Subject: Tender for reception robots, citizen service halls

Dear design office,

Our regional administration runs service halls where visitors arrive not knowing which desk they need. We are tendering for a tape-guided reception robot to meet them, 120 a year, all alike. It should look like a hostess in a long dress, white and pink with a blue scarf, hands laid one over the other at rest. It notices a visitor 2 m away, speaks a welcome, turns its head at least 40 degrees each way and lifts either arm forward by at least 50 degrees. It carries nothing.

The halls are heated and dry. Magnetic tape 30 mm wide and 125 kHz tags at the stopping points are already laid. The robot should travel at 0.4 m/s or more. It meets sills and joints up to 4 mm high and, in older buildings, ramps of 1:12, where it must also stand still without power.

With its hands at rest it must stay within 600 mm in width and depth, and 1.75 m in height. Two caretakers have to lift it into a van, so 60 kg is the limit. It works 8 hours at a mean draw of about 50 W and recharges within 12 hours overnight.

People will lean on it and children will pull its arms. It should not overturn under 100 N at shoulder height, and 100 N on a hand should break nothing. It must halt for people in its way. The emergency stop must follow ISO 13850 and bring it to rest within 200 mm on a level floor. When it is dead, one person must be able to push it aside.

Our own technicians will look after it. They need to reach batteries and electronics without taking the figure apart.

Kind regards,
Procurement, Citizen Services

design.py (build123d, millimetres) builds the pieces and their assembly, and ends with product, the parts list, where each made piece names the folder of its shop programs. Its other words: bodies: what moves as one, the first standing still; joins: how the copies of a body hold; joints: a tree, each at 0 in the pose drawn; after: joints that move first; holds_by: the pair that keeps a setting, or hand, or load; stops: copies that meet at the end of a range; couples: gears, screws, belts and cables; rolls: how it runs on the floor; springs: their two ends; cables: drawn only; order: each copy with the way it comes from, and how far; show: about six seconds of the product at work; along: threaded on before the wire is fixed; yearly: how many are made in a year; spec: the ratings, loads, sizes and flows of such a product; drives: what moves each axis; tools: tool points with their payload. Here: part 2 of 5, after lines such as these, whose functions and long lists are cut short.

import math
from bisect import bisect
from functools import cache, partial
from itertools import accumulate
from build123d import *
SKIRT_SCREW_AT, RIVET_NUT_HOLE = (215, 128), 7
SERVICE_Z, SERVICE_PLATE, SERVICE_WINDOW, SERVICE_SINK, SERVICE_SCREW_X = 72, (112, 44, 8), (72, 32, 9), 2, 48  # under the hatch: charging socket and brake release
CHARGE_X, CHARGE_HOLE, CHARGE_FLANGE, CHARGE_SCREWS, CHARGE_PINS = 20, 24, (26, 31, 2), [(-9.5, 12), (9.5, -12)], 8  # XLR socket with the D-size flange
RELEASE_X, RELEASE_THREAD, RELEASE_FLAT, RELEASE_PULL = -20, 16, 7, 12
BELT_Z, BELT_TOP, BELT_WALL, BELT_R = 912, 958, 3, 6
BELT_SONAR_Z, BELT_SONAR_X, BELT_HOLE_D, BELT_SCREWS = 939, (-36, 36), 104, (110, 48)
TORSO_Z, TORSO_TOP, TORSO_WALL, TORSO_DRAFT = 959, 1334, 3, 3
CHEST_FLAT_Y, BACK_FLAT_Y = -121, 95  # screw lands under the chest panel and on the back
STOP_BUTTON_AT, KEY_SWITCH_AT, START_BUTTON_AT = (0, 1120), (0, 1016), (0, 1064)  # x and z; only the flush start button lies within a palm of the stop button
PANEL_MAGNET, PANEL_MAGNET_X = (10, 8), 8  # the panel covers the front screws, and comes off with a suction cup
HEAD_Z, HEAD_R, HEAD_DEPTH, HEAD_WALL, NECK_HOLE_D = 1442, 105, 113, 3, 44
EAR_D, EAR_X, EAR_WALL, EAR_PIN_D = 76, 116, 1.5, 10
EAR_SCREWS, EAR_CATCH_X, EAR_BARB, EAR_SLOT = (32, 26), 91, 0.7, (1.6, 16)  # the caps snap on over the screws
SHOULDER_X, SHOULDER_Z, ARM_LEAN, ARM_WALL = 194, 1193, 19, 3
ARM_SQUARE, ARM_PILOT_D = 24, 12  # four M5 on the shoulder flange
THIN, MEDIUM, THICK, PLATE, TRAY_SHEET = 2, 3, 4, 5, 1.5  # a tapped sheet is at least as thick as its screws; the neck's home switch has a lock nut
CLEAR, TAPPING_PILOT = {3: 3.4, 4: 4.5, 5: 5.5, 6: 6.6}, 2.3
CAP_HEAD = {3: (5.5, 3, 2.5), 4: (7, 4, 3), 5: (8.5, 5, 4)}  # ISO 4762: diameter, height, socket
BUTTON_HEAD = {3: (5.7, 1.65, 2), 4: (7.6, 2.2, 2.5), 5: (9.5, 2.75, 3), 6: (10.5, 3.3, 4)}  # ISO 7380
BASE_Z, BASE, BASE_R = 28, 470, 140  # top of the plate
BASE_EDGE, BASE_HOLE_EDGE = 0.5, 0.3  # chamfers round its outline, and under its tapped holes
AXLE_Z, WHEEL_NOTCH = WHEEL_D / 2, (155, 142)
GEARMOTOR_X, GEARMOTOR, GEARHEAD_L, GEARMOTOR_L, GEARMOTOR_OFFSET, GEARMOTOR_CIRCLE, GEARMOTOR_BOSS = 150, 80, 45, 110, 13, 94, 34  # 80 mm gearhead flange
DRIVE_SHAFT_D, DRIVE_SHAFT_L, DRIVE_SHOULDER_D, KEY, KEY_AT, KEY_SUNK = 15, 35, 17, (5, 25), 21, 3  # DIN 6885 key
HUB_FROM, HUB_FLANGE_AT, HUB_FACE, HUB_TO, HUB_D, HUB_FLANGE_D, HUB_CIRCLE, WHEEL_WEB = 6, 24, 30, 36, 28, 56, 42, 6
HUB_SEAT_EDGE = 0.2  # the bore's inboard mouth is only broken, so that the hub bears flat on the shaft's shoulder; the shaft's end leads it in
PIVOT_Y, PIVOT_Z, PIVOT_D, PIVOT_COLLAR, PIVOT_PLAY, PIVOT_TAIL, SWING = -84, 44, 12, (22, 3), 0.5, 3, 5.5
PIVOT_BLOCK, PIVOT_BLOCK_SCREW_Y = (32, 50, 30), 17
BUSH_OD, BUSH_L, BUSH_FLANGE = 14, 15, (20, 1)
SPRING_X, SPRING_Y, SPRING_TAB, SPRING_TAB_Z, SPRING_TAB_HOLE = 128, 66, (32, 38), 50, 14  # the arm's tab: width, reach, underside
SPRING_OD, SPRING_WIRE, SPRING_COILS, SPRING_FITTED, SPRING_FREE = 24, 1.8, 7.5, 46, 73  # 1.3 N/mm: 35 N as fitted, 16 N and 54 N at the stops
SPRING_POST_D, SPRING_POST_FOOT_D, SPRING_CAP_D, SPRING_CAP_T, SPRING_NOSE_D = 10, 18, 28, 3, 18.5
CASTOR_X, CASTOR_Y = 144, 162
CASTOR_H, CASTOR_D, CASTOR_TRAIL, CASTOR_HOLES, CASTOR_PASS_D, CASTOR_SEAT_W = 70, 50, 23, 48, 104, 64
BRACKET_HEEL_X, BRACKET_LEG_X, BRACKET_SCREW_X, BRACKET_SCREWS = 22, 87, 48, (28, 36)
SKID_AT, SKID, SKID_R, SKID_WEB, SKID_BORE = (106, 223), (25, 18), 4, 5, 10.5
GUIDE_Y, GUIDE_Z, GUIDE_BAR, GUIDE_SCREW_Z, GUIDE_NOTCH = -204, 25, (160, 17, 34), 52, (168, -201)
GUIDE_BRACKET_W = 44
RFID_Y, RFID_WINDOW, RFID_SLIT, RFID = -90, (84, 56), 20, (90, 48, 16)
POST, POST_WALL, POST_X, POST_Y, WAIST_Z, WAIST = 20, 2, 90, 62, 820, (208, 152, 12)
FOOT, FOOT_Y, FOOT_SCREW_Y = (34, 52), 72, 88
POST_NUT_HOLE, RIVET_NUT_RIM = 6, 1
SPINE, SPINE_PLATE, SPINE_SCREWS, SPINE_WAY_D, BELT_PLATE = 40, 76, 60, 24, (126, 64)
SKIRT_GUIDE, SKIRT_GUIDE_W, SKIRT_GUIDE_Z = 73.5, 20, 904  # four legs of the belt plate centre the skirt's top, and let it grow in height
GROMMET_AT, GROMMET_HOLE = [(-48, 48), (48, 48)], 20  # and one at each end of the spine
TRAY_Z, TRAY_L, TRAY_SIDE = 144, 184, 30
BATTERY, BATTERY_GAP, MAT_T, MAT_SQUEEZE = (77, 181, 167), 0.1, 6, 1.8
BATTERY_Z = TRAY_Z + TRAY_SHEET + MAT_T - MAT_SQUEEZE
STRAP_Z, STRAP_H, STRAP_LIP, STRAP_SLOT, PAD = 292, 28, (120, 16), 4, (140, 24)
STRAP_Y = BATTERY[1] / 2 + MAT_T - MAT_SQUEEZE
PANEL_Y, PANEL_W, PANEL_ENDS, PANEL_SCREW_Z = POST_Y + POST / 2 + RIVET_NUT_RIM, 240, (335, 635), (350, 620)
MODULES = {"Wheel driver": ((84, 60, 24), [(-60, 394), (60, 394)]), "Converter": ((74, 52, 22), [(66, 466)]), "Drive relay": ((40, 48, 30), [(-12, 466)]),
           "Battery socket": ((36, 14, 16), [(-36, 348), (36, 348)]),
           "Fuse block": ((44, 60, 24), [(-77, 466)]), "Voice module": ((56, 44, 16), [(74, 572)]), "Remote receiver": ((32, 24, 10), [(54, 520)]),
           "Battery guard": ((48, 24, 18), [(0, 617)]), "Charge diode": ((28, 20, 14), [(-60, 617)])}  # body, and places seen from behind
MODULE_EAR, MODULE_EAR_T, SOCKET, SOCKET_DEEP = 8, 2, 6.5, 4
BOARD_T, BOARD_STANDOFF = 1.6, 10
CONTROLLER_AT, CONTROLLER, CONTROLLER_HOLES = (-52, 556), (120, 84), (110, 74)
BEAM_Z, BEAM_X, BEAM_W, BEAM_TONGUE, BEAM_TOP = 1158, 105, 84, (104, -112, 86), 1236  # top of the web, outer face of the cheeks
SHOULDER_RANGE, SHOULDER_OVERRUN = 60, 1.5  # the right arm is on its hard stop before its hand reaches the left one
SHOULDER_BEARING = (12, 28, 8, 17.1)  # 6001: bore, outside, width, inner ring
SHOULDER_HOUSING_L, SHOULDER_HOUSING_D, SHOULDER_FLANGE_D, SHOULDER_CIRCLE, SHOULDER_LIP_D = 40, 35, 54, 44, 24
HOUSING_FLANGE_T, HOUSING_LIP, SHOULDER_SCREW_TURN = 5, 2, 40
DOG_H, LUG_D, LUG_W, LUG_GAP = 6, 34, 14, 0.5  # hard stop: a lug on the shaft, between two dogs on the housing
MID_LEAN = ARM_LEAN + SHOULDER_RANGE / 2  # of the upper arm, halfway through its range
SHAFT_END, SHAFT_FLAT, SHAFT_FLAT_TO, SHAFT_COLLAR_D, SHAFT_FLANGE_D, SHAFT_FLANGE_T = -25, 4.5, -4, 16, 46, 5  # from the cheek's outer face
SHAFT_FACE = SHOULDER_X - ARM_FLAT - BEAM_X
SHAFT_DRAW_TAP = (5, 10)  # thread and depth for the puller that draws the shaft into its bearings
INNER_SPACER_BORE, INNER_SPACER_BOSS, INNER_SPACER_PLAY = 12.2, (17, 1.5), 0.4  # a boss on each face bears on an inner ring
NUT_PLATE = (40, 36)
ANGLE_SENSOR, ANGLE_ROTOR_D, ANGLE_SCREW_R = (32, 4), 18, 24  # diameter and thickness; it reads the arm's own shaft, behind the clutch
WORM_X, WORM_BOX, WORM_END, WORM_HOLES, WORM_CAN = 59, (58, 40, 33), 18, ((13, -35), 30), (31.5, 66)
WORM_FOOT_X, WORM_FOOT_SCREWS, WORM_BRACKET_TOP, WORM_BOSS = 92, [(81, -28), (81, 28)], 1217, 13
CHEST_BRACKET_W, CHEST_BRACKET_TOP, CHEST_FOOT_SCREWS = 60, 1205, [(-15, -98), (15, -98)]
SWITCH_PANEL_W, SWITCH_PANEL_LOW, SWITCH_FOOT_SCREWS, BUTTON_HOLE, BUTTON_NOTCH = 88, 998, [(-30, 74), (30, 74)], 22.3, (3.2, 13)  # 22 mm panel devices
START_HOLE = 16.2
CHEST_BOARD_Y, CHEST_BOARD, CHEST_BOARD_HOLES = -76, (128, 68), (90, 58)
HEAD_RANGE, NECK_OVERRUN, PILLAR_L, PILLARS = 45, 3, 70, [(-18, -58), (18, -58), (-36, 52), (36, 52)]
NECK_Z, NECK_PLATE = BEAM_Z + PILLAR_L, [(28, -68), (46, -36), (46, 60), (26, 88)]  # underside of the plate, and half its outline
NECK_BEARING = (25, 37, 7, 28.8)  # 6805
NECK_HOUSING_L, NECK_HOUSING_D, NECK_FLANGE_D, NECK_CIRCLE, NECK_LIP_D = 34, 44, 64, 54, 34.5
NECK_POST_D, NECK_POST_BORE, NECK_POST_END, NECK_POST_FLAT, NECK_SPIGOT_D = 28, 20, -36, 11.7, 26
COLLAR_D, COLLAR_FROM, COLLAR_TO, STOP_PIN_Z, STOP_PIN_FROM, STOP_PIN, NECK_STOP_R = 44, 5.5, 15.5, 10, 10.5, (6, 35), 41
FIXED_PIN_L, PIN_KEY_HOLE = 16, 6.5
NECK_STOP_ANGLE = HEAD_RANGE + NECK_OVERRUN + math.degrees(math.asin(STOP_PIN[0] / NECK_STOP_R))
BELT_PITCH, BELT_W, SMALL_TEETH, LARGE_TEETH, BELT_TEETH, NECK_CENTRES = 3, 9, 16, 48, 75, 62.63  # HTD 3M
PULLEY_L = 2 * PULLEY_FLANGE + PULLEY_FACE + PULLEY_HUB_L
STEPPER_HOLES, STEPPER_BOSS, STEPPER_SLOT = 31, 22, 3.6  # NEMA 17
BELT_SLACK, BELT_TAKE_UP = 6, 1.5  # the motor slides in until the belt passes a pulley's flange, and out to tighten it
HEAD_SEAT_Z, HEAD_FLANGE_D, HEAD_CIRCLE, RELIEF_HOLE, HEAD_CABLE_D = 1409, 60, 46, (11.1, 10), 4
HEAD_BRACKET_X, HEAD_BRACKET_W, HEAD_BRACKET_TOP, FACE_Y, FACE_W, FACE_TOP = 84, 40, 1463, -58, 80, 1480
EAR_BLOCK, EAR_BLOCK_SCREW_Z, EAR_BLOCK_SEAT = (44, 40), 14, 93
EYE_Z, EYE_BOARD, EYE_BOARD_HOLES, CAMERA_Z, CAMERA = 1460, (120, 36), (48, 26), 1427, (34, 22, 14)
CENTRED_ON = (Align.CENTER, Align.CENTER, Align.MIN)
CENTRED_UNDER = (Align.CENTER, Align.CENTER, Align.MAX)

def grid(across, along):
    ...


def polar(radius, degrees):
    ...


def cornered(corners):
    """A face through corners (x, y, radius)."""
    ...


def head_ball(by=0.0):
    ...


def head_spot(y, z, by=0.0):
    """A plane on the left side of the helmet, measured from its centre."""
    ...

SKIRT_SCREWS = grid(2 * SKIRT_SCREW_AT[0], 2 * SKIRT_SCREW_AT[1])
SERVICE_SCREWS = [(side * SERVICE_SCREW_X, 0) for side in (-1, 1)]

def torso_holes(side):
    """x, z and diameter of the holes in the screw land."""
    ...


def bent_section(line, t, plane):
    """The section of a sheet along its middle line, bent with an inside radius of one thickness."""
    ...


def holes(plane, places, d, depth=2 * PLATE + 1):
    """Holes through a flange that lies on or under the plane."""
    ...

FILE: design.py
def slots(plane, places, d, travel):
    """Slots along the plane's y, through a flange."""
    with Locations(*[plane.location * Pos(*p) for p in places]):
        Box(d, travel, 2 * PLATE, mode=Mode.SUBTRACT)
    holes(plane, [(x, y + end * travel / 2) for x, y in places for end in (-1, 1)], d)


def sharp_corners(face):
    ends = [(edge.position_at(t), edge.tangent_at(t)) for edge in face.edges() for t in (0, 1)]
    meeting = lambda v: [way for at, way in ends if (at - Vector(v)).length < 0.001]
    return [v for v in face.vertices() if meeting(v)[0].cross(meeting(v)[1]).length > 0.01]


def round_corners(part, axis, along, level, radius):
    """Rounds the two free corners at the end of a flange."""
    fillet([e for e in part.edges().filter_by(axis) if abs(e.center().dot(along.direction) - level) < 0.01 and e.length < PLATE + 0.01], radius)


def bolt_circle(d, start=45):
    return [polar(d / 2, start + 90 * k) for k in range(4)]


def both_sides(places):
    return [(side * x, y) for side in (1, -1) for x, y in places]


FRAME_SCREWS = grid(2 * POST_X, 2 * FOOT_SCREW_Y)
CASTOR_SPOTS = [(side * CASTOR_X, end * CASTOR_Y) for end in (-1, 1) for side in (1, -1)]  # front left and right, then rear
BRACKET_FEET = [(math.copysign(BRACKET_SCREW_X, x) + u, y + v) for x, y in CASTOR_SPOTS for u, v in grid(*BRACKET_SCREWS)]
GUIDE_FOOT_Y = -CASTOR_Y - BRACKET_SCREWS[1] / 2  # the foremost screws hold the guide brackets too
SKIDS = grid(2 * SKID_AT[0], 2 * SKID_AT[1]) + grid(2 * SKID_AT[1], 2 * SKID_AT[0])
SPRING_POSTS = both_sides([(SPRING_X, SPRING_Y)])
PIVOT_BLOCK_X = GEARMOTOR_X - PIVOT_COLLAR[1] - BUSH_FLANGE[1] - PIVOT_BLOCK[0] / 2
PIVOT_BLOCK_SCREWS = both_sides([(PIVOT_BLOCK_X, PIVOT_Y + end * PIVOT_BLOCK_SCREW_Y) for end in (-1, 1)])
GEARMOTOR_SCREWS = [(x, y + GEARMOTOR_OFFSET) for x, y in bolt_circle(GEARMOTOR_CIRCLE)]
CASTOR_SCREWS = grid(CASTOR_HOLES, CASTOR_HOLES)
WORM_SCREWS = [(x, side * WORM_HOLES[1] / 2) for x in WORM_HOLES[0] for side in (-1, 1)]
CHEST_STANDOFFS = [(x, y + CHEST_BOARD_Y) for x, y in grid(*CHEST_BOARD_HOLES)]
ANGLE_SCREWS = [(0, side * ANGLE_SCREW_R) for side in (-1, 1)]
SHOULDER_SCREWS = [polar(SHOULDER_CIRCLE / 2, half + side * SHOULDER_SCREW_TURN) for half in (0, 180) for side in (-1, 1)]  # uneven, so that the dogs can't stand a quarter turn out
NECK_STOPS = [polar(NECK_STOP_R, side * NECK_STOP_ANGLE - 90) for side in (1, -1)]
STEPPER_SCREWS = [(x, y + NECK_CENTRES) for x, y in grid(STEPPER_HOLES, STEPPER_HOLES)]
PANEL_SCREWS = both_sides([(POST_X, z) for z in PANEL_SCREW_Z])
CONTROLLER_SCREWS = grid(*CONTROLLER_HOLES) + [(0, side * CONTROLLER_HOLES[1] / 2) for side in (-1, 1)]
CONTROLLER_STANDOFFS = [(CONTROLLER_AT[0] + u, CONTROLLER_AT[1] + v) for u, v in CONTROLLER_SCREWS]
EYE_STANDOFFS = [(x, EYE_Z + z) for x, z in grid(*EYE_BOARD_HOLES)]
POST_L, SPINE_L = WAIST_Z - BASE_Z - PLATE, BEAM_Z - WAIST_Z - 3 * PLATE


def ears(size, at=(0, 0)):
    return [(at[0] + side * (size[0] + MODULE_EAR) / 2, at[1]) for side in (-1, 1)]


MODULE_SCREWS = [p for size, places in MODULES.values() for at in places for p in ears(size, at)]
BASE_TAPS = {5: PIVOT_BLOCK_SCREWS + BRACKET_FEET + SKIDS, 3: ears(RFID, (0, RFID_Y))}


def base_blank():
    straight = BASE / 2 - BASE_R
    with BuildPart() as plate:
        with BuildSketch() as outline:
            RectangleRounded(BASE, BASE, BASE_R)
            with Locations(*both_sides([(WHEEL_NOTCH[0] + 50, 0)])):
                RectangleRounded(100, WHEEL_NOTCH[1], 10, mode=Mode.SUBTRACT)
            for x, y in CASTOR_SPOTS:  # room to swivel, open to the corner
                SlotCenterPoint((2 * x - math.copysign(straight, x), 2 * y - math.copysign(straight, y)), (x, y), CASTOR_PASS_D, mode=Mode.SUBTRACT)
            with Locations((0, GUIDE_NOTCH[1])):  # no steel under the guide bar
                Rectangle(GUIDE_NOTCH[0], 50, align=(Align.CENTER, Align.MAX), mode=Mode.SUBTRACT)
            with Locations((0, RFID_Y)):  # slit to the front, so that the plate is no closed turn round the antenna; only plastic cases span it
                RectangleRounded(*RFID_WINDOW, 6, mode=Mode.SUBTRACT)
                Rectangle(RFID_SLIT, BASE, align=(Align.CENTER, Align.MAX), mode=Mode.SUBTRACT)
            fillet(sharp_corners(outline.face()), 3)
        extrude(amount=-PLATE)
        holes(Plane.XY, SPRING_POSTS + SKIRT_SCREWS + FRAME_SCREWS, CLEAR[5])
        for d, spots in BASE_TAPS.items():
            holes(Plane.XY, spots, d)
    return plate.part


def make_base_plate():
    """With its drives, castors and floor sensors it comes off downward, after the frame's and the skirt's screws. The edges that a hand meets are broken."""
    blank = base_blank()
    with BuildPart() as plate:
        add(blank)
        chamfer([edge for face in plate.faces().filter_by(Plane.XY) for edge in face.outer_wire().edges()], BASE_EDGE)
        mouths = [wire.edge() for wire in plate.faces().sort_by(Axis.Z)[0].inner_wires()]
        chamfer([edge for edge in mouths if round(2 * edge.radius, 1) in BASE_TAPS], BASE_HOLE_EDGE)
    return plate.part


def swing_arm(side):
    """On the gearhead's face, about its shaft. The left arm's x runs to the rear, the right one's to the front."""
    pivot, tab, half = (PIVOT_Y, PIVOT_Z - AXLE_Z), SPRING_TAB_Z - AXLE_Z, GEARMOTOR / 2 + 3
    nose, low, top, bend = PIVOT_D + 1, GEARMOTOR_OFFSET - half + 1, GEARMOTOR_OFFSET + half, tab + 2 * PLATE
    near, far = (SPRING_Y + end * SPRING_TAB[0] / 2 for end in (-1, 1))
    outline = cornered([(pivot[0] - nose, pivot[1] - nose, 12), (pivot[0] + nose, pivot[1] - nose, 12), (-half, low, 10), (half, low, 4), (half, bend + 6, 3), (near, bend + 6, 3),  # relief beside the tab
                        (near, bend, 0), (far, bend, 0), (far, bend + 18, 8), (half, top, 10), (-half, top, 10), (pivot[0] - nose, pivot[1] + nose, 12)])
    with BuildPart() as arm:
        extrude(outline, amount=PLATE, dir=(0, 0, 1))
        line = [(bend + PLATE, PLATE / 2), (tab + PLATE / 2, PLATE / 2), (tab + PLATE / 2, -SPRING_TAB[1])]
        extrude(bent_section(line, PLATE, Plane.YZ.offset(SPRING_Y)), amount=SPRING_TAB[0] / 2, both=True)
        round_corners(arm, Axis.Y, Axis.Z, -SPRING_TAB[1], 6)
        holes(Plane.XY, [(0, 0)], GEARMOTOR_BOSS + 0.4)
        holes(Plane.XY, GEARMOTOR_SCREWS, CLEAR[5])
        holes(Plane.XY, [pivot], PIVOT_D)
        holes(Plane.XZ.offset(-tab), [(SPRING_Y, SPRING_X - GEARMOTOR_X)], SPRING_TAB_HOLE)
        if side < 0:
            mirror(about=Plane.YZ, mode=Mode.REPLACE)
    return arm.part


def make_left_swing_arm():
    return swing_arm(1)


def make_right_swing_arm():
    return swing_arm(-1)


def make_castor_bracket():
    """It stands on the base plate, and carries a castor under its wing."""
    low, high, tip = PLATE / 2, CASTOR_H - BASE_Z + PLATE / 2, CASTOR_X + CASTOR_SEAT_W / 2
    with BuildPart() as bracket:
        line = [(BRACKET_HEEL_X, low), (BRACKET_LEG_X, low), (BRACKET_LEG_X, high), (tip, high)]
        extrude(bent_section(line, PLATE, Plane.XZ), amount=CASTOR_SEAT_W / 2, both=True)
        for end in (BRACKET_HEEL_X, tip):
            round_corners(bracket, Axis.Z, Axis.X, end, 5)
        holes(Plane.XY, [(BRACKET_SCREW_X + x, y) for x, y in grid(*BRACKET_SCREWS)], CLEAR[5])
        holes(Plane.XY.offset(high), [(CASTOR_X + x, y) for x, y in CASTOR_SCREWS], 5)
    return bracket.part


def make_guide_bracket():
    """One on each side of the base plate's slit."""
    y, screw, heel = GUIDE_Y + MEDIUM / 2, GUIDE_SCREW_Z - BASE_Z - PLATE, GUIDE_FOOT_Y + 8
    with BuildPart() as bracket:
        extrude(bent_section([(heel, MEDIUM / 2), (y, MEDIUM / 2), (y, screw + 8)], MEDIUM, Plane.YZ), amount=GUIDE_BRACKET_W / 2, both=True)
        round_corners(bracket, Axis.Y, Axis.Z, screw + 8, 4)
        round_corners(bracket, Axis.Z, Axis.Y, heel, 4)
        holes(Plane.XY, both_sides([(BRACKET_SCREWS[0] / 2, GUIDE_FOOT_Y)]), CLEAR[5])
        holes(Plane.XZ.offset(-y), [(0, screw)], 3)
    return bracket.part


def make_service_plate():
    """Seen from behind. The socket's two screws and the release's flat keep both from turning."""
    with BuildPart() as plate:
        with BuildSketch():
            RectangleRounded(*SERVICE_PLATE)
            with BuildSketch(mode=Mode.SUBTRACT), Locations((RELEASE_X, 0)):
                Circle(RELEASE_THREAD / 2 + 0.1)
                split(bisect_by=Plane.XZ.offset(-RELEASE_FLAT - 0.1))
        extrude(amount=MEDIUM)
        holes(Plane.XY, [(CHARGE_X, 0)], CHARGE_HOLE)
        holes(Plane.XY, [(CHARGE_X + x, y) for x, y in CHARGE_SCREWS], 3)
        holes(Plane.XY, SERVICE_SCREWS, CLEAR[5])
    return plate.part


def make_foot_plate():
    with BuildPart() as plate:
        with BuildSketch():
            RectangleRounded(*FOOT, 5)
        extrude(amount=PLATE)
        holes(Plane.XY, [(0, FOOT_SCREW_Y - FOOT_Y)], 5)
    return plate.part


def square_tube(size, wall, length):
    with BuildPart() as tube:
        with BuildSketch():
            RectangleRounded(size, size, 1.5 * wall)
            RectangleRounded(size - 2 * wall, size - 2 * wall, 0.5 * wall, mode=Mode.SUBTRACT)
        extrude(amount=length)
    return tube.part


POST_HOLES = [z - BASE_Z - PLATE for z in (STRAP_Z, *PANEL_SCREW_Z)]


def make_post():
    tube = square_tube(POST, POST_WALL, POST_L)
    with BuildPart() as post:
        add(tube)
        holes(Plane.XZ.offset(-POST / 2), [(0, z) for z in POST_HOLES], POST_NUT_HOLE)
    return post.part


def make_spine():
    return square_tube(SPINE, POST_WALL, SPINE_L)


def make_battery_tray():
    x = POST_X - POST / 2 - TRAY_SHEET / 2
    with BuildPart() as tray:
        extrude(bent_section([(-x, TRAY_SIDE), (-x, TRAY_SHEET / 2), (x, TRAY_SHEET / 2), (x, TRAY_SIDE)], TRAY_SHEET, Plane.XZ), amount=TRAY_L / 2, both=True)
        round_corners(tray, Axis.X, Axis.Z, TRAY_SIDE, 8)
    return tray.part


def foam(length, width):
    with BuildPart() as mat:
        with BuildSketch():
            RectangleRounded(length, width, 4)
        extrude(amount=MAT_T)
    return mat.part


def make_battery_mat():
    return foam(2 * BATTERY[0] - 2, BATTERY[1] - 1)


def make_battery_pad():
    return foam(*PAD)


def make_battery_strap():
    near, far, x, toe = PANEL_Y + THIN / 2, STRAP_Y + THIN / 2, POST_X - POST / 2 - TRAY_SHEET + THIN / 2, POST_X + POST / 2 + 2
    lip = BATTERY_Z + BATTERY[2] - STRAP_Z + THIN / 2
    with BuildPart() as strap:
        extrude(bent_section([(-toe, near), (-x, near), (-x, far), (x, far), (x, near), (toe, near)], THIN, Plane.XY), amount=STRAP_H / 2, both=True)
        extrude(bent_section([(far, 0), (far, lip), (far - STRAP_LIP[1], lip)], THIN, Plane.YZ), amount=STRAP_LIP[0] / 2, both=True)
        for side in (-1, 1):
            round_corners(strap, Axis.Y, Axis.X, side * toe, 4)
        slots(Plane.XZ.offset(-near), both_sides([(POST_X, 0)]), CLEAR[4], STRAP_SLOT)  # the lip is set down on the batteries
    return strap.part


def make_waist_plate():
    with BuildPart() as plate:
        with BuildSketch():
            RectangleRounded(*WAIST)
        extrude(amount=PLATE)
        holes(Plane.XY, grid(2 * POST_X, 2 * POST_Y), 7)  # vents of the posts
        holes(Plane.XY, [*GROMMET_AT, (0, 0)], GROMMET_HOLE)
    return plate.part


def make_belt_plate():
    leg, low = SKIRT_GUIDE - THICK / 2, SKIRT_GUIDE_Z - (BELT_TOP - BELT_WALL - THICK)
    with BuildPart() as plate:
        with BuildSketch():
            RectangleRounded(*BELT_PLATE, 8)
        extrude(amount=THICK)
        for plane in (Plane.XZ, Plane.YZ):
            extrude(bent_section([(-leg, low), (-leg, THICK / 2), (leg, THICK / 2), (leg, low)], THICK, plane), amount=SKIRT_GUIDE_W / 2, both=True)
        for axis in (Axis.X, Axis.Y):
            round_corners(plate, axis, Axis.Z, low, 3)
        with BuildSketch():
            RectangleRounded(SPINE + 0.3, SPINE + 0.3, 1.5 * POST_WALL)
        extrude(amount=THICK, mode=Mode.SUBTRACT)
        holes(Plane.XY, grid(*BELT_SCREWS), 4)
    return plate.part


def make_spine_plate():
    with BuildPart() as plate:
        with BuildSketch():
            RectangleRounded(SPINE_PLATE, SPINE_PLATE, 8)
        extrude(amount=PLATE)
        holes(Plane.XY, grid(SPINE_SCREWS, SPINE_SCREWS), 5)
        holes(Plane.XY, [(0, 0)], SPINE_WAY_D)
    return plate.part


def make_electronics_panel():
    """Seen from behind, on the heights of the robot."""
    with BuildPart() as panel:
        with BuildSketch(), Locations((0, sum(PANEL_ENDS) / 2)):
            RectangleRounded(PANEL_W, PANEL_ENDS[1] - PANEL_ENDS[0], 8)
        extrude(amount=MEDIUM)
        holes(Plane.XY, PANEL_SCREWS, CLEAR[4])
        holes(Plane.XY, MODULE_SCREWS + CONTROLLER_STANDOFFS, 3)
    return panel.part


def make_shoulder_beam():
    x, top = BEAM_X - PLATE / 2, BEAM_TOP - BEAM_Z
    with BuildPart() as beam:
        extrude(bent_section([(-x, top), (-x, -PLATE / 2), (x, -PLATE / 2), (x, top)], PLATE, Plane.XZ), amount=BEAM_W / 2, both=True)
        with BuildSketch():  # tongues for the chest and the switch panel
            with Locations((0, (BEAM_TONGUE[1] + BEAM_TONGUE[2]) / 2)):
                RectangleRounded(BEAM_TONGUE[0], BEAM_TONGUE[2] - BEAM_TONGUE[1], 5)
        extrude(amount=-PLATE)
        fillet([e for e in beam.edges().filter_by(Axis.Z) if abs(abs(e.center().Y) - BEAM_W / 2) < 0.01 and e.length < PLATE + 0.01], 8)
        round_corners(beam, Axis.X, Axis.Z, top, 12)
        holes(Plane.XY, grid(SPINE_SCREWS, SPINE_SCREWS), CLEAR[5])
        holes(Plane.XY, [(0, 0)], GROMMET_HOLE)
        holes(Plane.XY, both_sides(WORM_FOOT_SCREWS) + PILLARS, 5)
        holes(Plane.XY, CHEST_FOOT_SCREWS, 4)
        holes(Plane.XY, SWITCH_FOOT_SCREWS, CLEAR[4])
        holes(Plane.XY, CHEST_STANDOFFS, 3)
        for side in (-1, 1):
            cheek = Plane(Plane.YZ.offset(side * x) * Pos(0, SHOULDER_Z - BEAM_Z))
            holes(cheek, [(0, 0)], SHOULDER_LIP_D)
            leaning = Plane(cheek.location * Rot(0, 0, 90 - MID_LEAN))
            holes(leaning, SHOULDER_SCREWS, 4)
            holes(leaning, ANGLE_SCREWS, 3)
    return beam.part


def make_worm_bracket():
    """Drilled for a motor on either side, so that both shoulders share it."""
    x, top = WORM_X + MEDIUM / 2, WORM_BRACKET_TOP - BEAM_Z
    face = Plane(Plane.YZ.offset(x) * Pos(0, SHOULDER_Z - BEAM_Z))
    with BuildPart() as bracket:
        extrude(bent_section([(WORM_FOOT_X, MEDIUM / 2), (x, MEDIUM / 2), (x, top)], MEDIUM, Plane.XZ), amount=BEAM_W / 2, both=True)
        round_corners(bracket, Axis.X, Axis.Z, top, 5)
        round_corners(bracket, Axis.Z, Axis.X, WORM_FOOT_X, 5)
        holes(Plane.XY, WORM_FOOT_SCREWS, CLEAR[5])
        holes(face, [(0, 0)], WORM_BOSS + 0.3)  # it centres the motor; the clutch's Oldham disc takes up what offset is left
        holes(face, both_sides(WORM_SCREWS), CLEAR[4])
    return bracket.part


def make_nut_plate():
    with BuildPart() as plate:
        with BuildSketch():
            RectangleRounded(*NUT_PLATE, 5)
        extrude(amount=PLATE)
        holes(Plane.XY, [(0, 0)], ARM_PILOT_D + 0.4)
        holes(Plane.XY, grid(ARM_SQUARE, ARM_SQUARE), 5)
    return plate.part


def make_chest_bracket():
    y, top, heel = CHEST_FLAT_Y + TORSO_WALL + THICK / 2, CHEST_BRACKET_TOP - BEAM_Z, CHEST_FOOT_SCREWS[0][1] + 8
    with BuildPart() as bracket:
        extrude(bent_section([(heel, THICK / 2), (y, THICK / 2), (y, top)], THICK, Plane.YZ), amount=CHEST_BRACKET_W / 2, both=True)
        round_corners(bracket, Axis.Y, Axis.Z, top, 6)
        round_corners(bracket, Axis.Z, Axis.Y, heel, 4)
        holes(Plane.XY, CHEST_FOOT_SCREWS, CLEAR[4])
        holes(Plane.XZ.offset(-y), [(x, z - BEAM_Z) for x, z, d in torso_holes(-1)[:4]], 4)
    return bracket.part


def make_switch_panel():
    y, z, low, heel = BACK_FLAT_Y - TORSO_WALL - THICK / 2, -PLATE - THICK / 2, SWITCH_PANEL_LOW - BEAM_Z, SWITCH_FOOT_SCREWS[0][1] - 9
    face = Plane(Plane.XZ.offset(-y) * Pos(0, -BEAM_Z))
    with BuildPart() as panel:
        extrude(bent_section([(heel, z), (y, z), (y, low)], THICK, Plane.YZ), amount=SWITCH_PANEL_W / 2, both=True)
        round_corners(panel, Axis.Y, Axis.Z, low, 34)
        round_corners(panel, Axis.Z, Axis.Y, heel, 4)
        holes(Plane.XY.offset(z), SWITCH_FOOT_SCREWS, 4)
        holes(face, [(x, z) for x, z, d in torso_holes(1)[:4]], 4)
        holes(face, [STOP_BUTTON_AT, KEY_SWITCH_AT], BUTTON_HOLE)
        holes(face, [START_BUTTON_AT], START_HOLE)
        with Locations(face.location * Pos(*KEY_SWITCH_AT)):  # notch for the key switch's lug
            Box(*BUTTON_NOTCH, 2 * THICK, align=(Align.CENTER, Align.MIN, Align.CENTER), mode=Mode.SUBTRACT)
    return panel.part


def make_neck_plate():
    with BuildPart() as plate:
        with BuildSketch() as outline:
            Polygon(*NECK_PLATE, *[(-x, y) for x, y in NECK_PLATE[::-1]], align=None)
            fillet(outline.vertices(), 6)
            with Locations((0, (BELT_TAKE_UP - BELT_SLACK) / 2)):  # the motor slides to take the belt, and to tighten it
                with Locations((0, NECK_CENTRES)):
                    SlotCenterToCenter(BELT_SLACK + BELT_TAKE_UP, STEPPER_BOSS + 0.6, rotation=90, mode=Mode.SUBTRACT)
                with Locations(*STEPPER_SCREWS):
                    SlotCenterToCenter(BELT_SLACK + BELT_TAKE_UP, STEPPER_SLOT, rotation=90, mode=Mode.SUBTRACT)
        extrude(amount=PLATE)
        holes(Plane.XY, [(0, 0)], NECK_LIP_D)
        holes(Plane.XY, bolt_circle(NECK_CIRCLE), 4)
        holes(Plane.XY, NECK_STOPS, STOP_PIN[0])
        holes(Plane.XY, [(0, -NECK_STOP_R)], 8)  # M8 x 1, home switch
        holes(Plane.XY, PILLARS, CLEAR[5])
    return plate.part


def make_head_flange():
    with BuildPart() as flange:
        Cylinder(HEAD_FLANGE_D / 2, THICK, align=CENTRED_UNDER)
        holes(Plane.XY, [(0, 0)], NECK_SPIGOT_D + 0.2)
        holes(Plane.XY, bolt_circle(HEAD_CIRCLE, 0), 4)
    return flange.part


def make_head_bracket():
    x, y, top, face_top = HEAD_BRACKET_X - MEDIUM / 2, FACE_Y + MEDIUM / 2, HEAD_BRACKET_TOP - HEAD_SEAT_Z, FACE_TOP - HEAD_SEAT_Z
    face = Plane(Plane.XZ.offset(-y) * Pos(0, -HEAD_SEAT_Z))
    with BuildPart() as bracket:
        extrude(bent_section([(-x, top), (-x, MEDIUM / 2), (x, MEDIUM / 2), (x, top)], MEDIUM, Plane.XZ), amount=HEAD_BRACKET_W / 2, both=True)
        extrude(bent_section([(HEAD_FLANGE_D / 2 + 2, MEDIUM / 2), (y, MEDIUM / 2), (y, face_top)], MEDIUM, Plane.YZ), amount=FACE_W / 2, both=True)
        fillet([e for e in bracket.edges().filter_by(Axis.Z) if abs(abs(e.center().X) - FACE_W / 2) < 0.01 and e.length < MEDIUM + 0.01], 4)
        round_corners(bracket, Axis.X, Axis.Z, top, 6)
        round_corners(bracket, Axis.Y, Axis.Z, face_top, 5)
        with BuildSketch():  # for the head cable's strain relief
            Circle(RELIEF_HOLE[0] / 2)
            Rectangle(2 * RELIEF_HOLE[0], RELIEF_HOLE[1], mode=Mode.INTERSECT)
        extrude(amount=MEDIUM, mode=Mode.SUBTRACT)
        holes(Plane.XY, bolt_circle(HEAD_CIRCLE, 0), CLEAR[4])
        holes(face, EYE_STANDOFFS + ears(CAMERA, (0, CAMERA_Z)), 3)
        for side in (-1, 1):
            holes(Plane.YZ.offset(side * x), [(0, HEAD_Z - HEAD_SEAT_Z + z) for z in (-EAR_BLOCK_SCREW_Z, EAR_BLOCK_SCREW_Z)], 3)
    return bracket.part


# ---------------------------------------------------------------- turned pieces
# Outlines are radius and height, listed from one end to the other.

EDGE = 0.5  # lead-in chamfer


def stepped(*steps):
    """An outline through steps (diameter, from, to), with a chamfer where each begins."""
    return [p for d, a, b in steps for p in ((d / 2 - EDGE, a), (d / 2, a + math.copysign(EDGE, b - a)), (d / 2, b))]


def turned(outside, inside):
    """The half section between two outlines."""
    return Plane.XZ * Face(Wire.make_polygon([*outside, *inside[::-1]]))


def plain_bore(d, top, bottom, bottom_edge=EDGE):
    return [(d / 2 + EDGE, top), (d / 2, top - EDGE), (d / 2, bottom + bottom_edge), (d / 2 + bottom_edge, bottom)]


HUB_TOP = stepped((HUB_D - 0.05, HUB_TO, HUB_FACE), (HUB_FLANGE_D, HUB_FACE, HUB_FLANGE_AT + EDGE))
HUB_BOTTOM = stepped((HUB_D, HUB_FROM, HUB_FLANGE_AT)) + [(HUB_FLANGE_D / 2 - EDGE, HUB_FLANGE_AT)]
KEYWAY_TO = DRIVE_SHAFT_D / 2 + 2.3


def make_wheel_hub():
    with BuildPart() as hub:
        revolve(turned(HUB_TOP + HUB_BOTTOM[::-1], plain_bore(DRIVE_SHAFT_D, HUB_TO, HUB_FROM, HUB_SEAT_EDGE)), Axis.Z)
        Box(KEYWAY_TO, KEY[0], 3 * HUB_TO, align=(Align.MIN, Align.CENTER, Align.CENTER), mode=Mode.SUBTRACT)
        holes(Plane.XY.offset(HUB_FACE), bolt_circle(HUB_CIRCLE), 5, 20)
    return hub.part


def tab_height(face, y, swing):
    """Where a face of the swing arm's tab, at that height at rest, passes y when the arm has swung up so far."""
    return PIVOT_Z + (face - PIVOT_Z) / math.cos(math.radians(swing)) + (y - PIVOT_Y) * math.tan(math.radians(swing))


SPRING_Z = SPRING_TAB_Z + PLATE
SPRING_POST_STOP = tab_height(SPRING_TAB_Z, SPRING_Y + SPRING_POST_FOOT_D / 2 - EDGE, -SWING) - BASE_Z  # the tab lands here when the wheel hangs free
SPRING_POST_L = SPRING_Z + SPRING_FITTED - BASE_Z
SPRING_POST = stepped((SPRING_POST_D - 0.08, SPRING_POST_L, SPRING_POST_STOP), (SPRING_POST_FOOT_D, SPRING_POST_STOP, EDGE)) + [(SPRING_POST_FOOT_D / 2 - EDGE, 0)]
SPRING_POST_TAP = (5, 12)  # thread and depth, at both ends
SPRING_NOSE_L = SPRING_Z + SPRING_FITTED - tab_height(SPRING_Z, SPRING_Y + SPRING_NOSE_D / 2 - EDGE, SWING)
SPRING_CAP = stepped((SPRING_NOSE_D, -SPRING_NOSE_L, 0), (SPRING_CAP_D, 0, SPRING_CAP_T - EDGE)) + [(SPRING_CAP_D / 2 - EDGE, SPRING_CAP_T)]

def tapped_end(d, depth, level, way):
    """The outline of a blind tapped hole, from its mouth to the drill's point."""
    core = 0.42 * d
    return [(d / 2, level), (d / 2, level + way * depth), (core, level + way * depth), (core, level + way * (depth + 3)), (0, level + way * (depth + 3 + 0.6 * core))]


def make_spring_post():
    with BuildPart() as post:
        revolve(turned(SPRING_POST, tapped_end(*SPRING_POST_TAP, SPRING_POST_L, -1) + tapped_end(*SPRING_POST_TAP, 0, 1)[::-1]), Axis.Z)
    return post.part


def make_spring_cap():
    """Its nose stops the wheel's rise."""
    with BuildPart() as cap:
        bore = [(SPRING_POST_D / 2, -SPRING_NOSE_L), (SPRING_POST_D / 2, 0), (CLEAR[5] / 2, 0), (CLEAR[5] / 2, SPRING_CAP_T)]
        revolve(turned(SPRING_CAP, bore), Axis.Z)
    return cap.part


def make_wheel_spring():
    with BuildPart() as spring:
        Cylinder(SPRING_OD / 2, SPRING_FITTED, align=CENTRED_ON)
        Cylinder(SPRING_OD / 2 - SPRING_WIRE, SPRING_FITTED, align=CENTRED_ON, mode=Mode.SUBTRACT)
    return spring.part


def housing_outlines(bearing, length, d, flange_d, lip_d, dogs=0):
    """Outside and inside of a flanged housing for two bearings, which go in from the flange at z = 0."""
    seat = length - HOUSING_LIP
    return (stepped((d, length + dogs, HOUSING_FLANGE_T), (flange_d, HOUSING_FLANGE_T, EDGE)) + [(flange_d / 2 - EDGE, 0)],
            [(lip_d / 2, length + dogs), (lip_d / 2, seat), (bearing[1] / 2, seat), (bearing[1] / 2, EDGE), (bearing[1] / 2 + EDGE, 0)])


SHOULDER_HOUSING = housing_outlines(SHOULDER_BEARING, SHOULDER_HOUSING_L, SHOULDER_HOUSING_D, SHOULDER_FLANGE_D, SHOULDER_LIP_D, DOG_H)
NECK_HOUSING = housing_outlines(NECK_BEARING, NECK_HOUSING_L, NECK_HOUSING_D, NECK_FLANGE_D, NECK_LIP_D)
LUG_TURNS = [k * (SHOULDER_RANGE / 2 + SHOULDER_OVERRUN) for k in (-1, 0, 1)]


def housing(outlines, screws):
    with BuildPart() as part:
        revolve(turned(*outlines), Axis.Z)
        holes(Plane.XY, screws, CLEAR[4], 3 * HOUSING_FLANGE_T)
    return part.part


def make_shoulder_housing():
    """Its two dogs stand on x, and take a hand's force on the arm from the shaft's lug."""
    blank = housing(SHOULDER_HOUSING, SHOULDER_SCREWS)
    with BuildPart() as part:
        add(blank)
        with Locations((0, 0, SHOULDER_HOUSING_L)):
            for turn in LUG_TURNS:
                Box(LUG_W, 2 * SHOULDER_HOUSING_D, DOG_H, rotation=(0, 0, turn), align=CENTRED_ON, mode=Mode.SUBTRACT)
    return part.part


def make_neck_housing():
    return housing(NECK_HOUSING, bolt_circle(NECK_CIRCLE))


SHOULDER_SPACER = (SHOULDER_BEARING[1] - 0.2, SHOULDER_LIP_D, SHOULDER_HOUSING_L - HOUSING_LIP - 2 * SHOULDER_BEARING[2])  # outside, bore, length
NECK_SPACER = (NECK_BEARING[1] - 0.2, 33, NECK_HOUSING_L - HOUSING_LIP - 2 * NECK_BEARING[2])


def spacer(outside, bore, length):
    with BuildPart() as ring:
        Cylinder(outside / 2, length, align=CENTRED_ON)
        Cylinder(bore / 2, length, align=CENTRED_ON, mode=Mode.SUBTRACT)
    return ring.part


def make_shoulder_spacer():
    return spacer(*SHOULDER_SPACER)


INNER_SPACER_D, INNER_SPACER_L = SHOULDER_LIP_D - INNER_SPACER_PLAY, SHOULDER_SPACER[2]
INNER_SPACER_END = stepped((INNER_SPACER_BOSS[0], 0, INNER_SPACER_BOSS[1]), (INNER_SPACER_D, INNER_SPACER_BOSS[1], INNER_SPACER_L / 2))[:-1]
INNER_SPACER = INNER_SPACER_END + [(r, INNER_SPACER_L - z) for r, z in INNER_SPACER_END[::-1]]


def make_shoulder_inner_spacer():
    """It backs the outboard bearing's inner ring as the shaft is drawn in, so that the balls carry none of the force. The outer spacer centres it until then."""
    with BuildPart() as ring:
        revolve(turned(INNER_SPACER[::-1], plain_bore(INNER_SPACER_BORE, INNER_SPACER_L, 0)), Axis.Z)
    return ring.part


def make_neck_spacer():
    return spacer(*NECK_SPACER)


SHAFT_SEAT = SHOULDER_HOUSING_L - HOUSING_LIP
LUG = (SHOULDER_HOUSING_L + LUG_GAP, SHAFT_FACE - SHAFT_FLANGE_T)
LUG_FLATS = (LUG[0] - 1, LUG[1])
SHAFT_INNER = stepped((SHOULDER_BEARING[0], SHAFT_END, SHAFT_SEAT), (SHAFT_COLLAR_D, SHAFT_SEAT, LUG[0]), (LUG_D, *LUG), (SHAFT_FLANGE_D, LUG[1], SHAFT_FACE - EDGE))
SHAFT_OUTER = stepped((ARM_PILOT_D, SHAFT_FACE + ARM_WALL + PLATE, SHAFT_FACE)) + [(SHAFT_FLANGE_D / 2 - EDGE, SHAFT_FACE)]
SHAFT_GROOVE = (11.5, -1.2, 1.1)  # DIN 471 12 x 1: diameter, lower flank, width


def groove(d, low, width):
    with BuildSketch(Plane.XY.offset(low)) as ring:
        Circle(d)
        Circle(d / 2, mode=Mode.SUBTRACT)
    return ring.sketch


PIVOT_CLIP_Z = -(PIVOT_COLLAR[1] + 2 * BUSH_FLANGE[1] + PIVOT_BLOCK[0] + PIVOT_PLAY)
PIVOT_GROOVE, PIVOT_TAP = (SHAFT_GROOVE[0], PIVOT_CLIP_Z - SHAFT_GROOVE[2], SHAFT_GROOVE[2]), (6, 14)
PIVOT_JOURNAL = stepped((PIVOT_D - 0.06, PIVOT_CLIP_Z - PIVOT_TAIL, -PIVOT_COLLAR[1]), (PIVOT_COLLAR[0], -PIVOT_COLLAR[1], -EDGE))
PIVOT_SPIGOT = stepped((PIVOT_D - 0.03, PLATE - EDGE, 0)) + [(PIVOT_COLLAR[0] / 2 - EDGE, 0)]


def make_pivot_pin():
    """A screw draws its collar against the swing arm, at z = 0."""
    clip = groove(*PIVOT_GROOVE)
    with BuildPart() as pin:
        revolve(turned(PIVOT_SPIGOT + PIVOT_JOURNAL[::-1], tapped_end(*PIVOT_TAP, PIVOT_SPIGOT[0][1], -1) + [(0, PIVOT_JOURNAL[0][1])]), Axis.Z)
        extrude(clip, amount=PIVOT_GROOVE[2], mode=Mode.SUBTRACT)
    return pin.part


def make_pivot_block():
    with BuildPart() as block:
        Box(*PIVOT_BLOCK, align=CENTRED_ON)
        holes(Plane.YZ, [(0, PIVOT_Z - BASE_Z)], BUSH_OD, PIVOT_BLOCK[0])
        chamfer(block.edges().filter_by(GeomType.CIRCLE), EDGE)
        holes(Plane.XY, [(0, end * PIVOT_BLOCK_SCREW_Y) for end in (-1, 1)], CLEAR[5], 3 * PIVOT_BLOCK[2])
    return block.part


def make_shoulder_shaft():
    """Turned from quenched and tempered bar: a sideways pull on the hand bends it to 290 MPa."""
    clip = groove(*SHAFT_GROOVE)
    with BuildPart() as shaft:
        revolve(turned(SHAFT_OUTER + SHAFT_INNER[::-1], [(0, SHAFT_OUTER[0][1])] + tapped_end(*SHAFT_DRAW_TAP, SHAFT_END, 1)[::-1]), Axis.Z)
        extrude(clip, amount=SHAFT_GROOVE[2], mode=Mode.SUBTRACT)
        with Locations((SHAFT_FLAT, 0, SHAFT_FLAT_TO)):  # flat for the angle sensor and the clutch
            Box(5, 20, 30, align=(Align.MIN, Align.CENTER, Align.MAX), mode=Mode.SUBTRACT)
        with Locations((0, 0, LUG_FLATS[0])), PolarLocations(LUG_W / 2, 2):  # the lug's two faces
            Box(LUG_D, 2 * LUG_D, LUG_FLATS[1] - LUG_FLATS[0], align=(Align.MIN, Align.CENTER, Align.MIN), mode=Mode.SUBTRACT)
        holes(Plane.XY.offset(SHAFT_FACE), grid(ARM_SQUARE, ARM_SQUARE), CLEAR[5], 3 * SHAFT_FLANGE_T)
    return shaft.part


NECK_POST_TOP, NECK_POST_STEP = HEAD_SEAT_Z - NECK_Z, COLLAR_TO + PULLEY_L
NECK_POST_LOWER = stepped((NECK_BEARING[0], NECK_POST_END, NECK_POST_STEP)) + [(NECK_POST_D / 2, NECK_POST_STEP)]
NECK_POST_UPPER = stepped((NECK_SPIGOT_D, NECK_POST_TOP - EDGE, NECK_POST_TOP - THICK)) + [(NECK_POST_D / 2, NECK_POST_TOP - THICK)]
NECK_GROOVE = (23.9, HOUSING_LIP - NECK_HOUSING_L - 1.4, 1.3)  # DIN 471 25 x 1.2
NECK_FLAT = (COLLAR_FROM, NECK_POST_STEP - 0.7)


def make_neck_post():
    clip = groove(*NECK_GROOVE)
    with BuildPart() as post:
        revolve(turned(NECK_POST_UPPER + NECK_POST_LOWER[::-1], [(NECK_POST_BORE / 2, NECK_POST_UPPER[0][1]), (NECK_POST_BORE / 2, NECK_POST_END)]), Axis.Z)
        extrude(clip, amount=NECK_GROOVE[2], mode=Mode.SUBTRACT)
        with Locations((NECK_POST_FLAT, 0, NECK_FLAT[0])):  # flat for the set screws
            Box(5, 20, NECK_FLAT[1] - NECK_FLAT[0], align=(Align.MIN, Align.CENTER, Align.MIN), mode=Mode.SUBTRACT)
        with Locations(Plane.XZ * Pos(0, STOP_PIN_Z)):  # the stop pin keys the collar to the post
            Cylinder(PIN_KEY_HOLE / 2, NECK_POST_D, align=CENTRED_ON, mode=Mode.SUBTRACT)
    return post.part


COLLAR = stepped((NECK_BEARING[3], 0, COLLAR_FROM), (COLLAR_D, COLLAR_FROM, COLLAR_TO - EDGE)) + [(COLLAR_D / 2 - EDGE, COLLAR_TO)]
COLLAR_BORE = NECK_BEARING[0] + 0.05


def make_neck_collar():
    with BuildPart() as collar:
        revolve(turned(COLLAR[::-1], plain_bore(COLLAR_BORE, COLLAR_TO, 0)), Axis.Z)
        with Locations(Plane.XZ * Pos(0, STOP_PIN_Z)):  # stop pin
            Cylinder(STOP_PIN[0] / 2, COLLAR_D, align=CENTRED_ON, mode=Mode.SUBTRACT)
        with Locations(Plane.YZ * Pos(0, STOP_PIN_Z)):  # set screw
            Cylinder(5 / 2, COLLAR_D, align=CENTRED_ON, mode=Mode.SUBTRACT)
    return collar.part


# ---------------------------------------------------------------- printed block and boards

def make_ear_block():
    """About the head's centre, on +x: both halves of the helmet are screwed to it."""
    inside = head_ball(-HEAD_WALL)
    with BuildPart() as block:
        with BuildSketch(Plane.YZ.offset(HEAD_BRACKET_X)):
            RectangleRounded(*EAR_BLOCK, 7)
            Circle(EAR_PIN_D / 2, mode=Mode.SUBTRACT)
        extrude(amount=30)
        add(inside, mode=Mode.INTERSECT)
        with Locations(Plane.YZ.offset(EAR_CATCH_X)):  # step for the ear cap's barb
            Cylinder(EAR_PIN_D / 2 + 1.5, 30, align=CENTRED_UNDER, mode=Mode.SUBTRACT)
        with Locations(*[Plane.YZ.offset(EAR_BLOCK_SEAT) * Pos(0, side * EAR_BLOCK_SCREW_Z) for side in (-1, 1)]):
            Cylinder(CLEAR[3] / 2, 30, mode=Mode.SUBTRACT)
            Cylinder(3.3, 30, align=CENTRED_ON, mode=Mode.SUBTRACT)
        with Locations(*[head_spot(y, z) for y, z in grid(*EAR_SCREWS)]):
            Cylinder(TAPPING_PILOT / 2, 50, mode=Mode.SUBTRACT)
    return block.part


BOARD_R, BOARD_HOLE = 3, 3.2


def board(size, screws):
    with BuildPart() as bare:
        with BuildSketch():
            RectangleRounded(*size, BOARD_R)
        extrude(amount=BOARD_T)
        holes(Plane.XY, screws, BOARD_HOLE)
    return bare.part


def make_controller_board():
    return board(CONTROLLER, CONTROLLER_SCREWS)


def make_chest_board():
    return board(CHEST_BOARD, grid(*CHEST_BOARD_HOLES))


def make_eye_board():
    return board(EYE_BOARD, grid(*EYE_BOARD_HOLES))


# ---------------------------------------------------------------- bought parts, to their sizes

def socket(across, level, depth):
    with Locations((0, 0, level)):
        add(Solid.extrude(Face(Wire.make_polygon([polar(across / math.sqrt(3), 60 * k) for k in range(6)])), (0, 0, -depth)), mode=Mode.SUBTRACT)


def shank(d, length):
    tip = min(0.12 * d, 0.6)
    return [(d / 2, 0), (d / 2, tip - length), (d / 2 - tip, -length)]


@cache
def cap_screw(d, length):
    head, high, across = CAP_HEAD[d]
    with BuildPart() as screw:
        revolve(turned([(0.45 * head, high), (head / 2, 0.9 * high), (head / 2, 0), *shank(d, length)], [(0, high), (0, -length)]), Axis.Z)
        socket(across, high, 0.55 * high)
    return screw.part


@cache
def button_screw(d, length):
    head, high, across = BUTTON_HEAD[d]
    with BuildPart() as screw:
        with BuildSketch(Plane.XZ):
            with BuildLine():
                Polyline((0.62 * across, high), (0, high), (0, -length), *shank(d, length)[::-1], (head / 2, 0), (head / 2, 0.15 * high))
                RadiusArc((0.62 * across, high), (head / 2, 0.15 * high), 0.7 * head)
            make_face()
        revolve(axis=Axis.Z)
        socket(across, high, 0.6 * high)
    return screw.part


@cache
def set_screw(d, length):
    with BuildPart() as screw:
        revolve(turned(shank(d, length), [(0, 0), (0, -length)]), Axis.Z)
        socket(d / 2, 0, 0.39 * length)
    return screw.part


def tapping_screw(length):
    with BuildPart() as screw:
        revolve(turned([(1.8, 2.4), (2.75, 1.4), (2.75, 0), (1.45, 0), (1.45, 2.3 - length), (0.3, -length)], [(0, 2.4), (0, -length)]), Axis.Z)
        with Locations((0, 0, 2.4)):
            for turn in (0, 90):
                Box(3, 0.7, 2.4, rotation=(0, 0, turn), mode=Mode.SUBTRACT)
    return screw.part


def nut(across, d, high):
    with BuildPart() as part:
        with BuildSketch():
            RegularPolygon(across / 2, 6, major_radius=False)
            Circle(d / 2, mode=Mode.SUBTRACT)
        extrude(amount=high)
    return part.part


STANDOFF = {3: (5.5, 0.5, 6, 6, 0.2), 5: (8, 0.8, 8, 10, 0.3)}  # across flats, pitch, stud, thread depth, undercut


@cache
def standoff(d, length):
    across, pitch, stud, depth, undercut = STANDOFF[d]
    with BuildPart() as part:
        Cylinder(0.59 * across, length, align=CENTRED_ON)
        chamfer(part.edges().filter_by(GeomType.CIRCLE), 0.08 * across)
        with BuildSketch():
            RegularPolygon(across / 2, 6, major_radius=False, rotation=30)
        extrude(amount=length, mode=Mode.INTERSECT)
        with Locations((0, 0, length)):
            Cylinder(d / 2, depth, align=CENTRED_UNDER, mode=Mode.SUBTRACT)
        Cylinder(d / 2 - 0.65 * pitch, undercut, align=CENTRED_UNDER)
        with Locations((0, 0, -undercut)):
            Cylinder(d / 2, stud - undercut, align=CENTRED_UNDER)
        chamfer(part.edges().group_by(Axis.Z)[0], 0.6 * pitch)
    return part.part


POLE_BOLT_HEAD = 3.5


def pole_bolt():
    with BuildPart() as bolt:
        with BuildSketch():
            RegularPolygon(4, 6, major_radius=False)
        extrude(amount=POLE_BOLT_HEAD)
        revolve(turned(shank(5, 8), [(0, 0), (0, -8)]), Axis.Z)
    return bolt.part


RIVET_NUTS = {4: (POST_NUT_HOLE, 9, 5.5, 10), 5: (RIVET_NUT_HOLE, 10, 7, 14.5)}  # hole, head, and where the thread begins and ends


def rivet_nut(d):
    """Its knurl, and the collar that setting folds behind the wall, are left out"""
    hole, head, neck, deep = RIVET_NUTS[d]
    with BuildPart() as part:
        revolve(turned([(head / 2, RIVET_NUT_RIM), (head / 2, 0), (hole / 2, 0), (hole / 2, 0.5 - deep), (hole / 2 - 0.4, -deep)],
                       [(d / 2 + 0.3, RIVET_NUT_RIM), (d / 2 + 0.3, -neck), (d / 2, -neck), (d / 2, -deep)]), Axis.Z)
    return part.part


def spring_pin(length):
    """ISO 8752, as it sits in its drilled hole."""
    r = STOP_PIN[0] / 2
    with BuildPart() as pin:
        Cylinder(r, length, align=CENTRED_ON)
        chamfer(pin.edges().filter_by(GeomType.CIRCLE), 0.6)
        Cylinder(r - 1.2, length, align=CENTRED_ON, mode=Mode.SUBTRACT)
        Box(0.7, r, length, align=(Align.CENTER, Align.MIN, Align.MIN), mode=Mode.SUBTRACT)
    return pin.part


def panel_magnet():
    with BuildPart() as magnet:
        Cylinder(PANEL_MAGNET[0] / 2, PANEL_MAGNET[1], align=CENTRED_ON)
        chamfer(magnet.edges().filter_by(GeomType.CIRCLE), 0.2)
    return magnet.part


def circlip(groove_d, thick, lug, width, hole, lug_w, gap):
    inner, across = groove_d / 2, (gap + lug_w) / 2
    with BuildPart() as clip:
        with BuildSketch() as flat:
            with Locations((0, 0.2 * width)):
                Circle(inner + 0.8 * width)
            with Locations((-across, -0.6 * inner), (across, -0.6 * inner)):
                Rectangle(lug_w, inner + lug, align=(Align.CENTER, Align.MAX))
            Circle(inner + lug, mode=Mode.INTERSECT)
            Circle(inner, mode=Mode.SUBTRACT)
            Rectangle(gap, inner + 2 * lug, align=(Align.CENTER, Align.MAX), mode=Mode.SUBTRACT)
            fillet(flat.vertices(), 0.15 * width)
            with Locations(*both_sides([(across, -math.sqrt((inner + lug - hole) ** 2 - across ** 2))])):
                Circle(hole / 2, mode=Mode.SUBTRACT)
        extrude(amount=thick)
    return clip.part


def shaft_circlip():
    return circlip(SHAFT_GROOVE[0], 1, 3.3, 1.8, 1.7, 3.4, 3.3)


def bearing_ring(outside, bore, width):
    blank = spacer(outside, bore, width)
    with BuildPart() as ring:
        add(blank)
        chamfer(ring.edges().filter_by(GeomType.CIRCLE), 0.2)
    return ring.part


def inner_ring(bearing):
    return bearing_ring(bearing[3], bearing[0], bearing[2])


def outer_ring(bearing):
    return bearing_ring(bearing[1], bearing[3] + 0.4, bearing[2])


def flanged_bush():
    with BuildPart() as bush:
        (d, t), r = BUSH_FLANGE, BUSH_OD / 2
        revolve(turned([(d / 2, t), (d / 2, 0), (r, 0), (r, t + 0.8 - BUSH_L), (r - 0.2, t - BUSH_L)], [(PIVOT_D / 2 + EDGE, t), (PIVOT_D / 2, t - EDGE), (PIVOT_D / 2, t - BUSH_L)]), Axis.Z)
    return bush.part


def snap_bushing():
    r, barb = GROMMET_HOLE / 2, -PLATE - 0.1
    with BuildPart() as ring:
        revolve(turned([(r + 1, 1.5), (r + 1.5, 1), (r + 1.5, 0), (r - 0.1, 0), (r - 0.1, barb), (r + 0.5, barb), (r - 0.3, barb - 5)], [(r - 0.5, 1.5), (r - 1.2, 0.8), (r - 1.2, barb - 5)]), Axis.Z)
        with Locations((0, 0, -0.5)):  # four springy fingers
            for turn in (0, 90):
                Box(3 * r, 1.5, 12, rotation=(0, 0, turn), align=CENTRED_UNDER, mode=Mode.SUBTRACT)
    return ring.part


def strain_relief():
    """Two hinged halves, which snap into their hole and grip the cable."""
    r, barb = RELIEF_HOLE[0] / 2, -MEDIUM - 0.1
    with BuildPart() as bush:
        revolve(turned([(r - 0.1, 0), (r - 0.1, barb), (r + 0.5, barb), (r - 0.9, barb - 5.5)], [(0, 0), (0, barb - 5.5)]), Axis.Z)
        Box(4 * r, RELIEF_HOLE[1] - 0.2, 20, mode=Mode.INTERSECT)
        Box(0.3, 4 * r, 10, align=CENTRED_UNDER, mode=Mode.SUBTRACT)
        Cylinder(r + 1.5, 4.8, align=CENTRED_ON)
        fillet(bush.faces().sort_by(Axis.Z)[-1].edges(), 0.8)
        Cylinder(HEAD_CABLE_D / 2, 20, mode=Mode.SUBTRACT)
    return bush.part


CHARGE_RIM, CHARGE_DEEP, CHARGE_CUP, FLAP_T, FLAP_HINGE, FLAP_OPEN = (23, 4), 20, 6, 2, (14.2, 5), 110  # the rim: diameter, height; the flap's hinge: y, z
CHARGE_CONTACTS = [polar(CHARGE_PINS / 2, turn) for turn in (0, 180, 270)]  # plus, minus, and the pin that stops the drives


def charge_socket():
    """Female: its contacts lie sunk in the insert."""
    (d, high), hinge = CHARGE_RIM, Plane.YZ * Pos(*FLAP_HINGE)
    with BuildPart() as part:
        with BuildSketch():
            RectangleRounded(*CHARGE_FLANGE[:2], 3.5)
        extrude(amount=CHARGE_FLANGE[2])
        holes(Plane.XY, CHARGE_SCREWS, CLEAR[3])
        Cylinder(CHARGE_HOLE / 2 - 0.2, CHARGE_DEEP, align=CENTRED_UNDER)
        Cylinder(d / 2, high, align=CENTRED_ON)
        revolve(turned([(9.6, high), (9.6, high - 18)], [(7.9, high), (7.9, high - 18)]), Axis.Z, mode=Mode.SUBTRACT)  # room for the plug's shell
        holes(Plane.XY.offset(high), CHARGE_CONTACTS, 2.5, 28)
        with Locations(*[(*p, -CHARGE_DEEP) for p in CHARGE_CONTACTS]):  # solder cups
            Cylinder(1.25, CHARGE_CUP, align=CENTRED_UNDER)
        with Locations((0, FLAP_HINGE[0], 0)), GridLocations(8.4, 0, 2, 1):  # the flap's ears and pin
            Box(2, 4, FLAP_HINGE[1] + 2, align=CENTRED_ON)
        with Locations(hinge):
            Cylinder(1, 8)
    return part.part


def charge_flap():
    """A spring in its hinge keeps it shut."""
    (d, high), hinge = CHARGE_RIM, Plane.YZ * Pos(*FLAP_HINGE)
    with BuildPart() as flap:
        with BuildSketch(Plane.XY.offset(high)):
            Circle(d / 2)
            Rectangle(6, 2 * FLAP_HINGE[0])
        extrude(amount=FLAP_T)
        with Locations(hinge):
            Cylinder(2.2, 6)
            Cylinder(1.1, 6, mode=Mode.SUBTRACT)
    return flap.part


RELEASE_COLLAR, RELEASE_BARREL, RELEASE_TUBE, RELEASE_STEM_D, RELEASE_KNOB = (20, 3), 12, (13.8, 11, 45), 6, (26, 14)  # the tube: outside, bore, length
RELEASE_YOKE_AT = -RELEASE_BARREL - RELEASE_PULL - 4


def release_guide():
    """Both sheaths end in its tube."""
    (d, high), (tube, bore, long), stem = RELEASE_COLLAR, RELEASE_TUBE, RELEASE_STEM_D / 2 + 0.1
    with BuildPart() as guide:
        revolve(turned([(d / 2 - 1, high), (d / 2, high - 1), (d / 2, 0), (RELEASE_THREAD / 2, 0), (RELEASE_THREAD / 2, -RELEASE_BARREL), (tube / 2, -RELEASE_BARREL), (tube / 2, -long)],
                       [(stem, high), (stem, -RELEASE_BARREL), (bore / 2, -RELEASE_BARREL), (bore / 2, -long)]), Axis.Z)
        with Locations((0, RELEASE_FLAT, 0)):
            Box(d, d, long, align=(Align.CENTER, Align.MIN, Align.MAX), mode=Mode.SUBTRACT)
    return guide.part


def release_knob():
    """Pulled out and given a quarter turn, it stays; the yoke on its stem draws both wires. The twist is left out"""
    (d, high), foot, stem, yoke = RELEASE_KNOB, RELEASE_COLLAR[1], RELEASE_STEM_D / 2, RELEASE_TUBE[1] / 2 - 0.2
    with BuildPart() as knob:
        revolve(turned([(d / 2 - 2, foot + high), (d / 2, foot + high - 2), (d / 2, foot + high - 5), (6, foot + high - 7), (6, foot), (stem, foot),
                        (stem, RELEASE_YOKE_AT + 4), (yoke, RELEASE_YOKE_AT + 4), (yoke, RELEASE_YOKE_AT)], [(0, foot + high), (0, RELEASE_YOKE_AT)]), Axis.Z)
    return knob.part


def skid():
    d, high = SKID
    with BuildPart() as glide:
        Cylinder(d / 2, high, align=CENTRED_ON)
        fillet(glide.edges().sort_by(Axis.Z)[-1], SKID_R)
        Cylinder(CLEAR[5] / 2, high, align=CENTRED_ON, mode=Mode.SUBTRACT)
        with Locations((0, 0, SKID_WEB)):
            Cylinder(SKID_BORE / 2, high, align=CENTRED_ON, mode=Mode.SUBTRACT)
    return glide.part
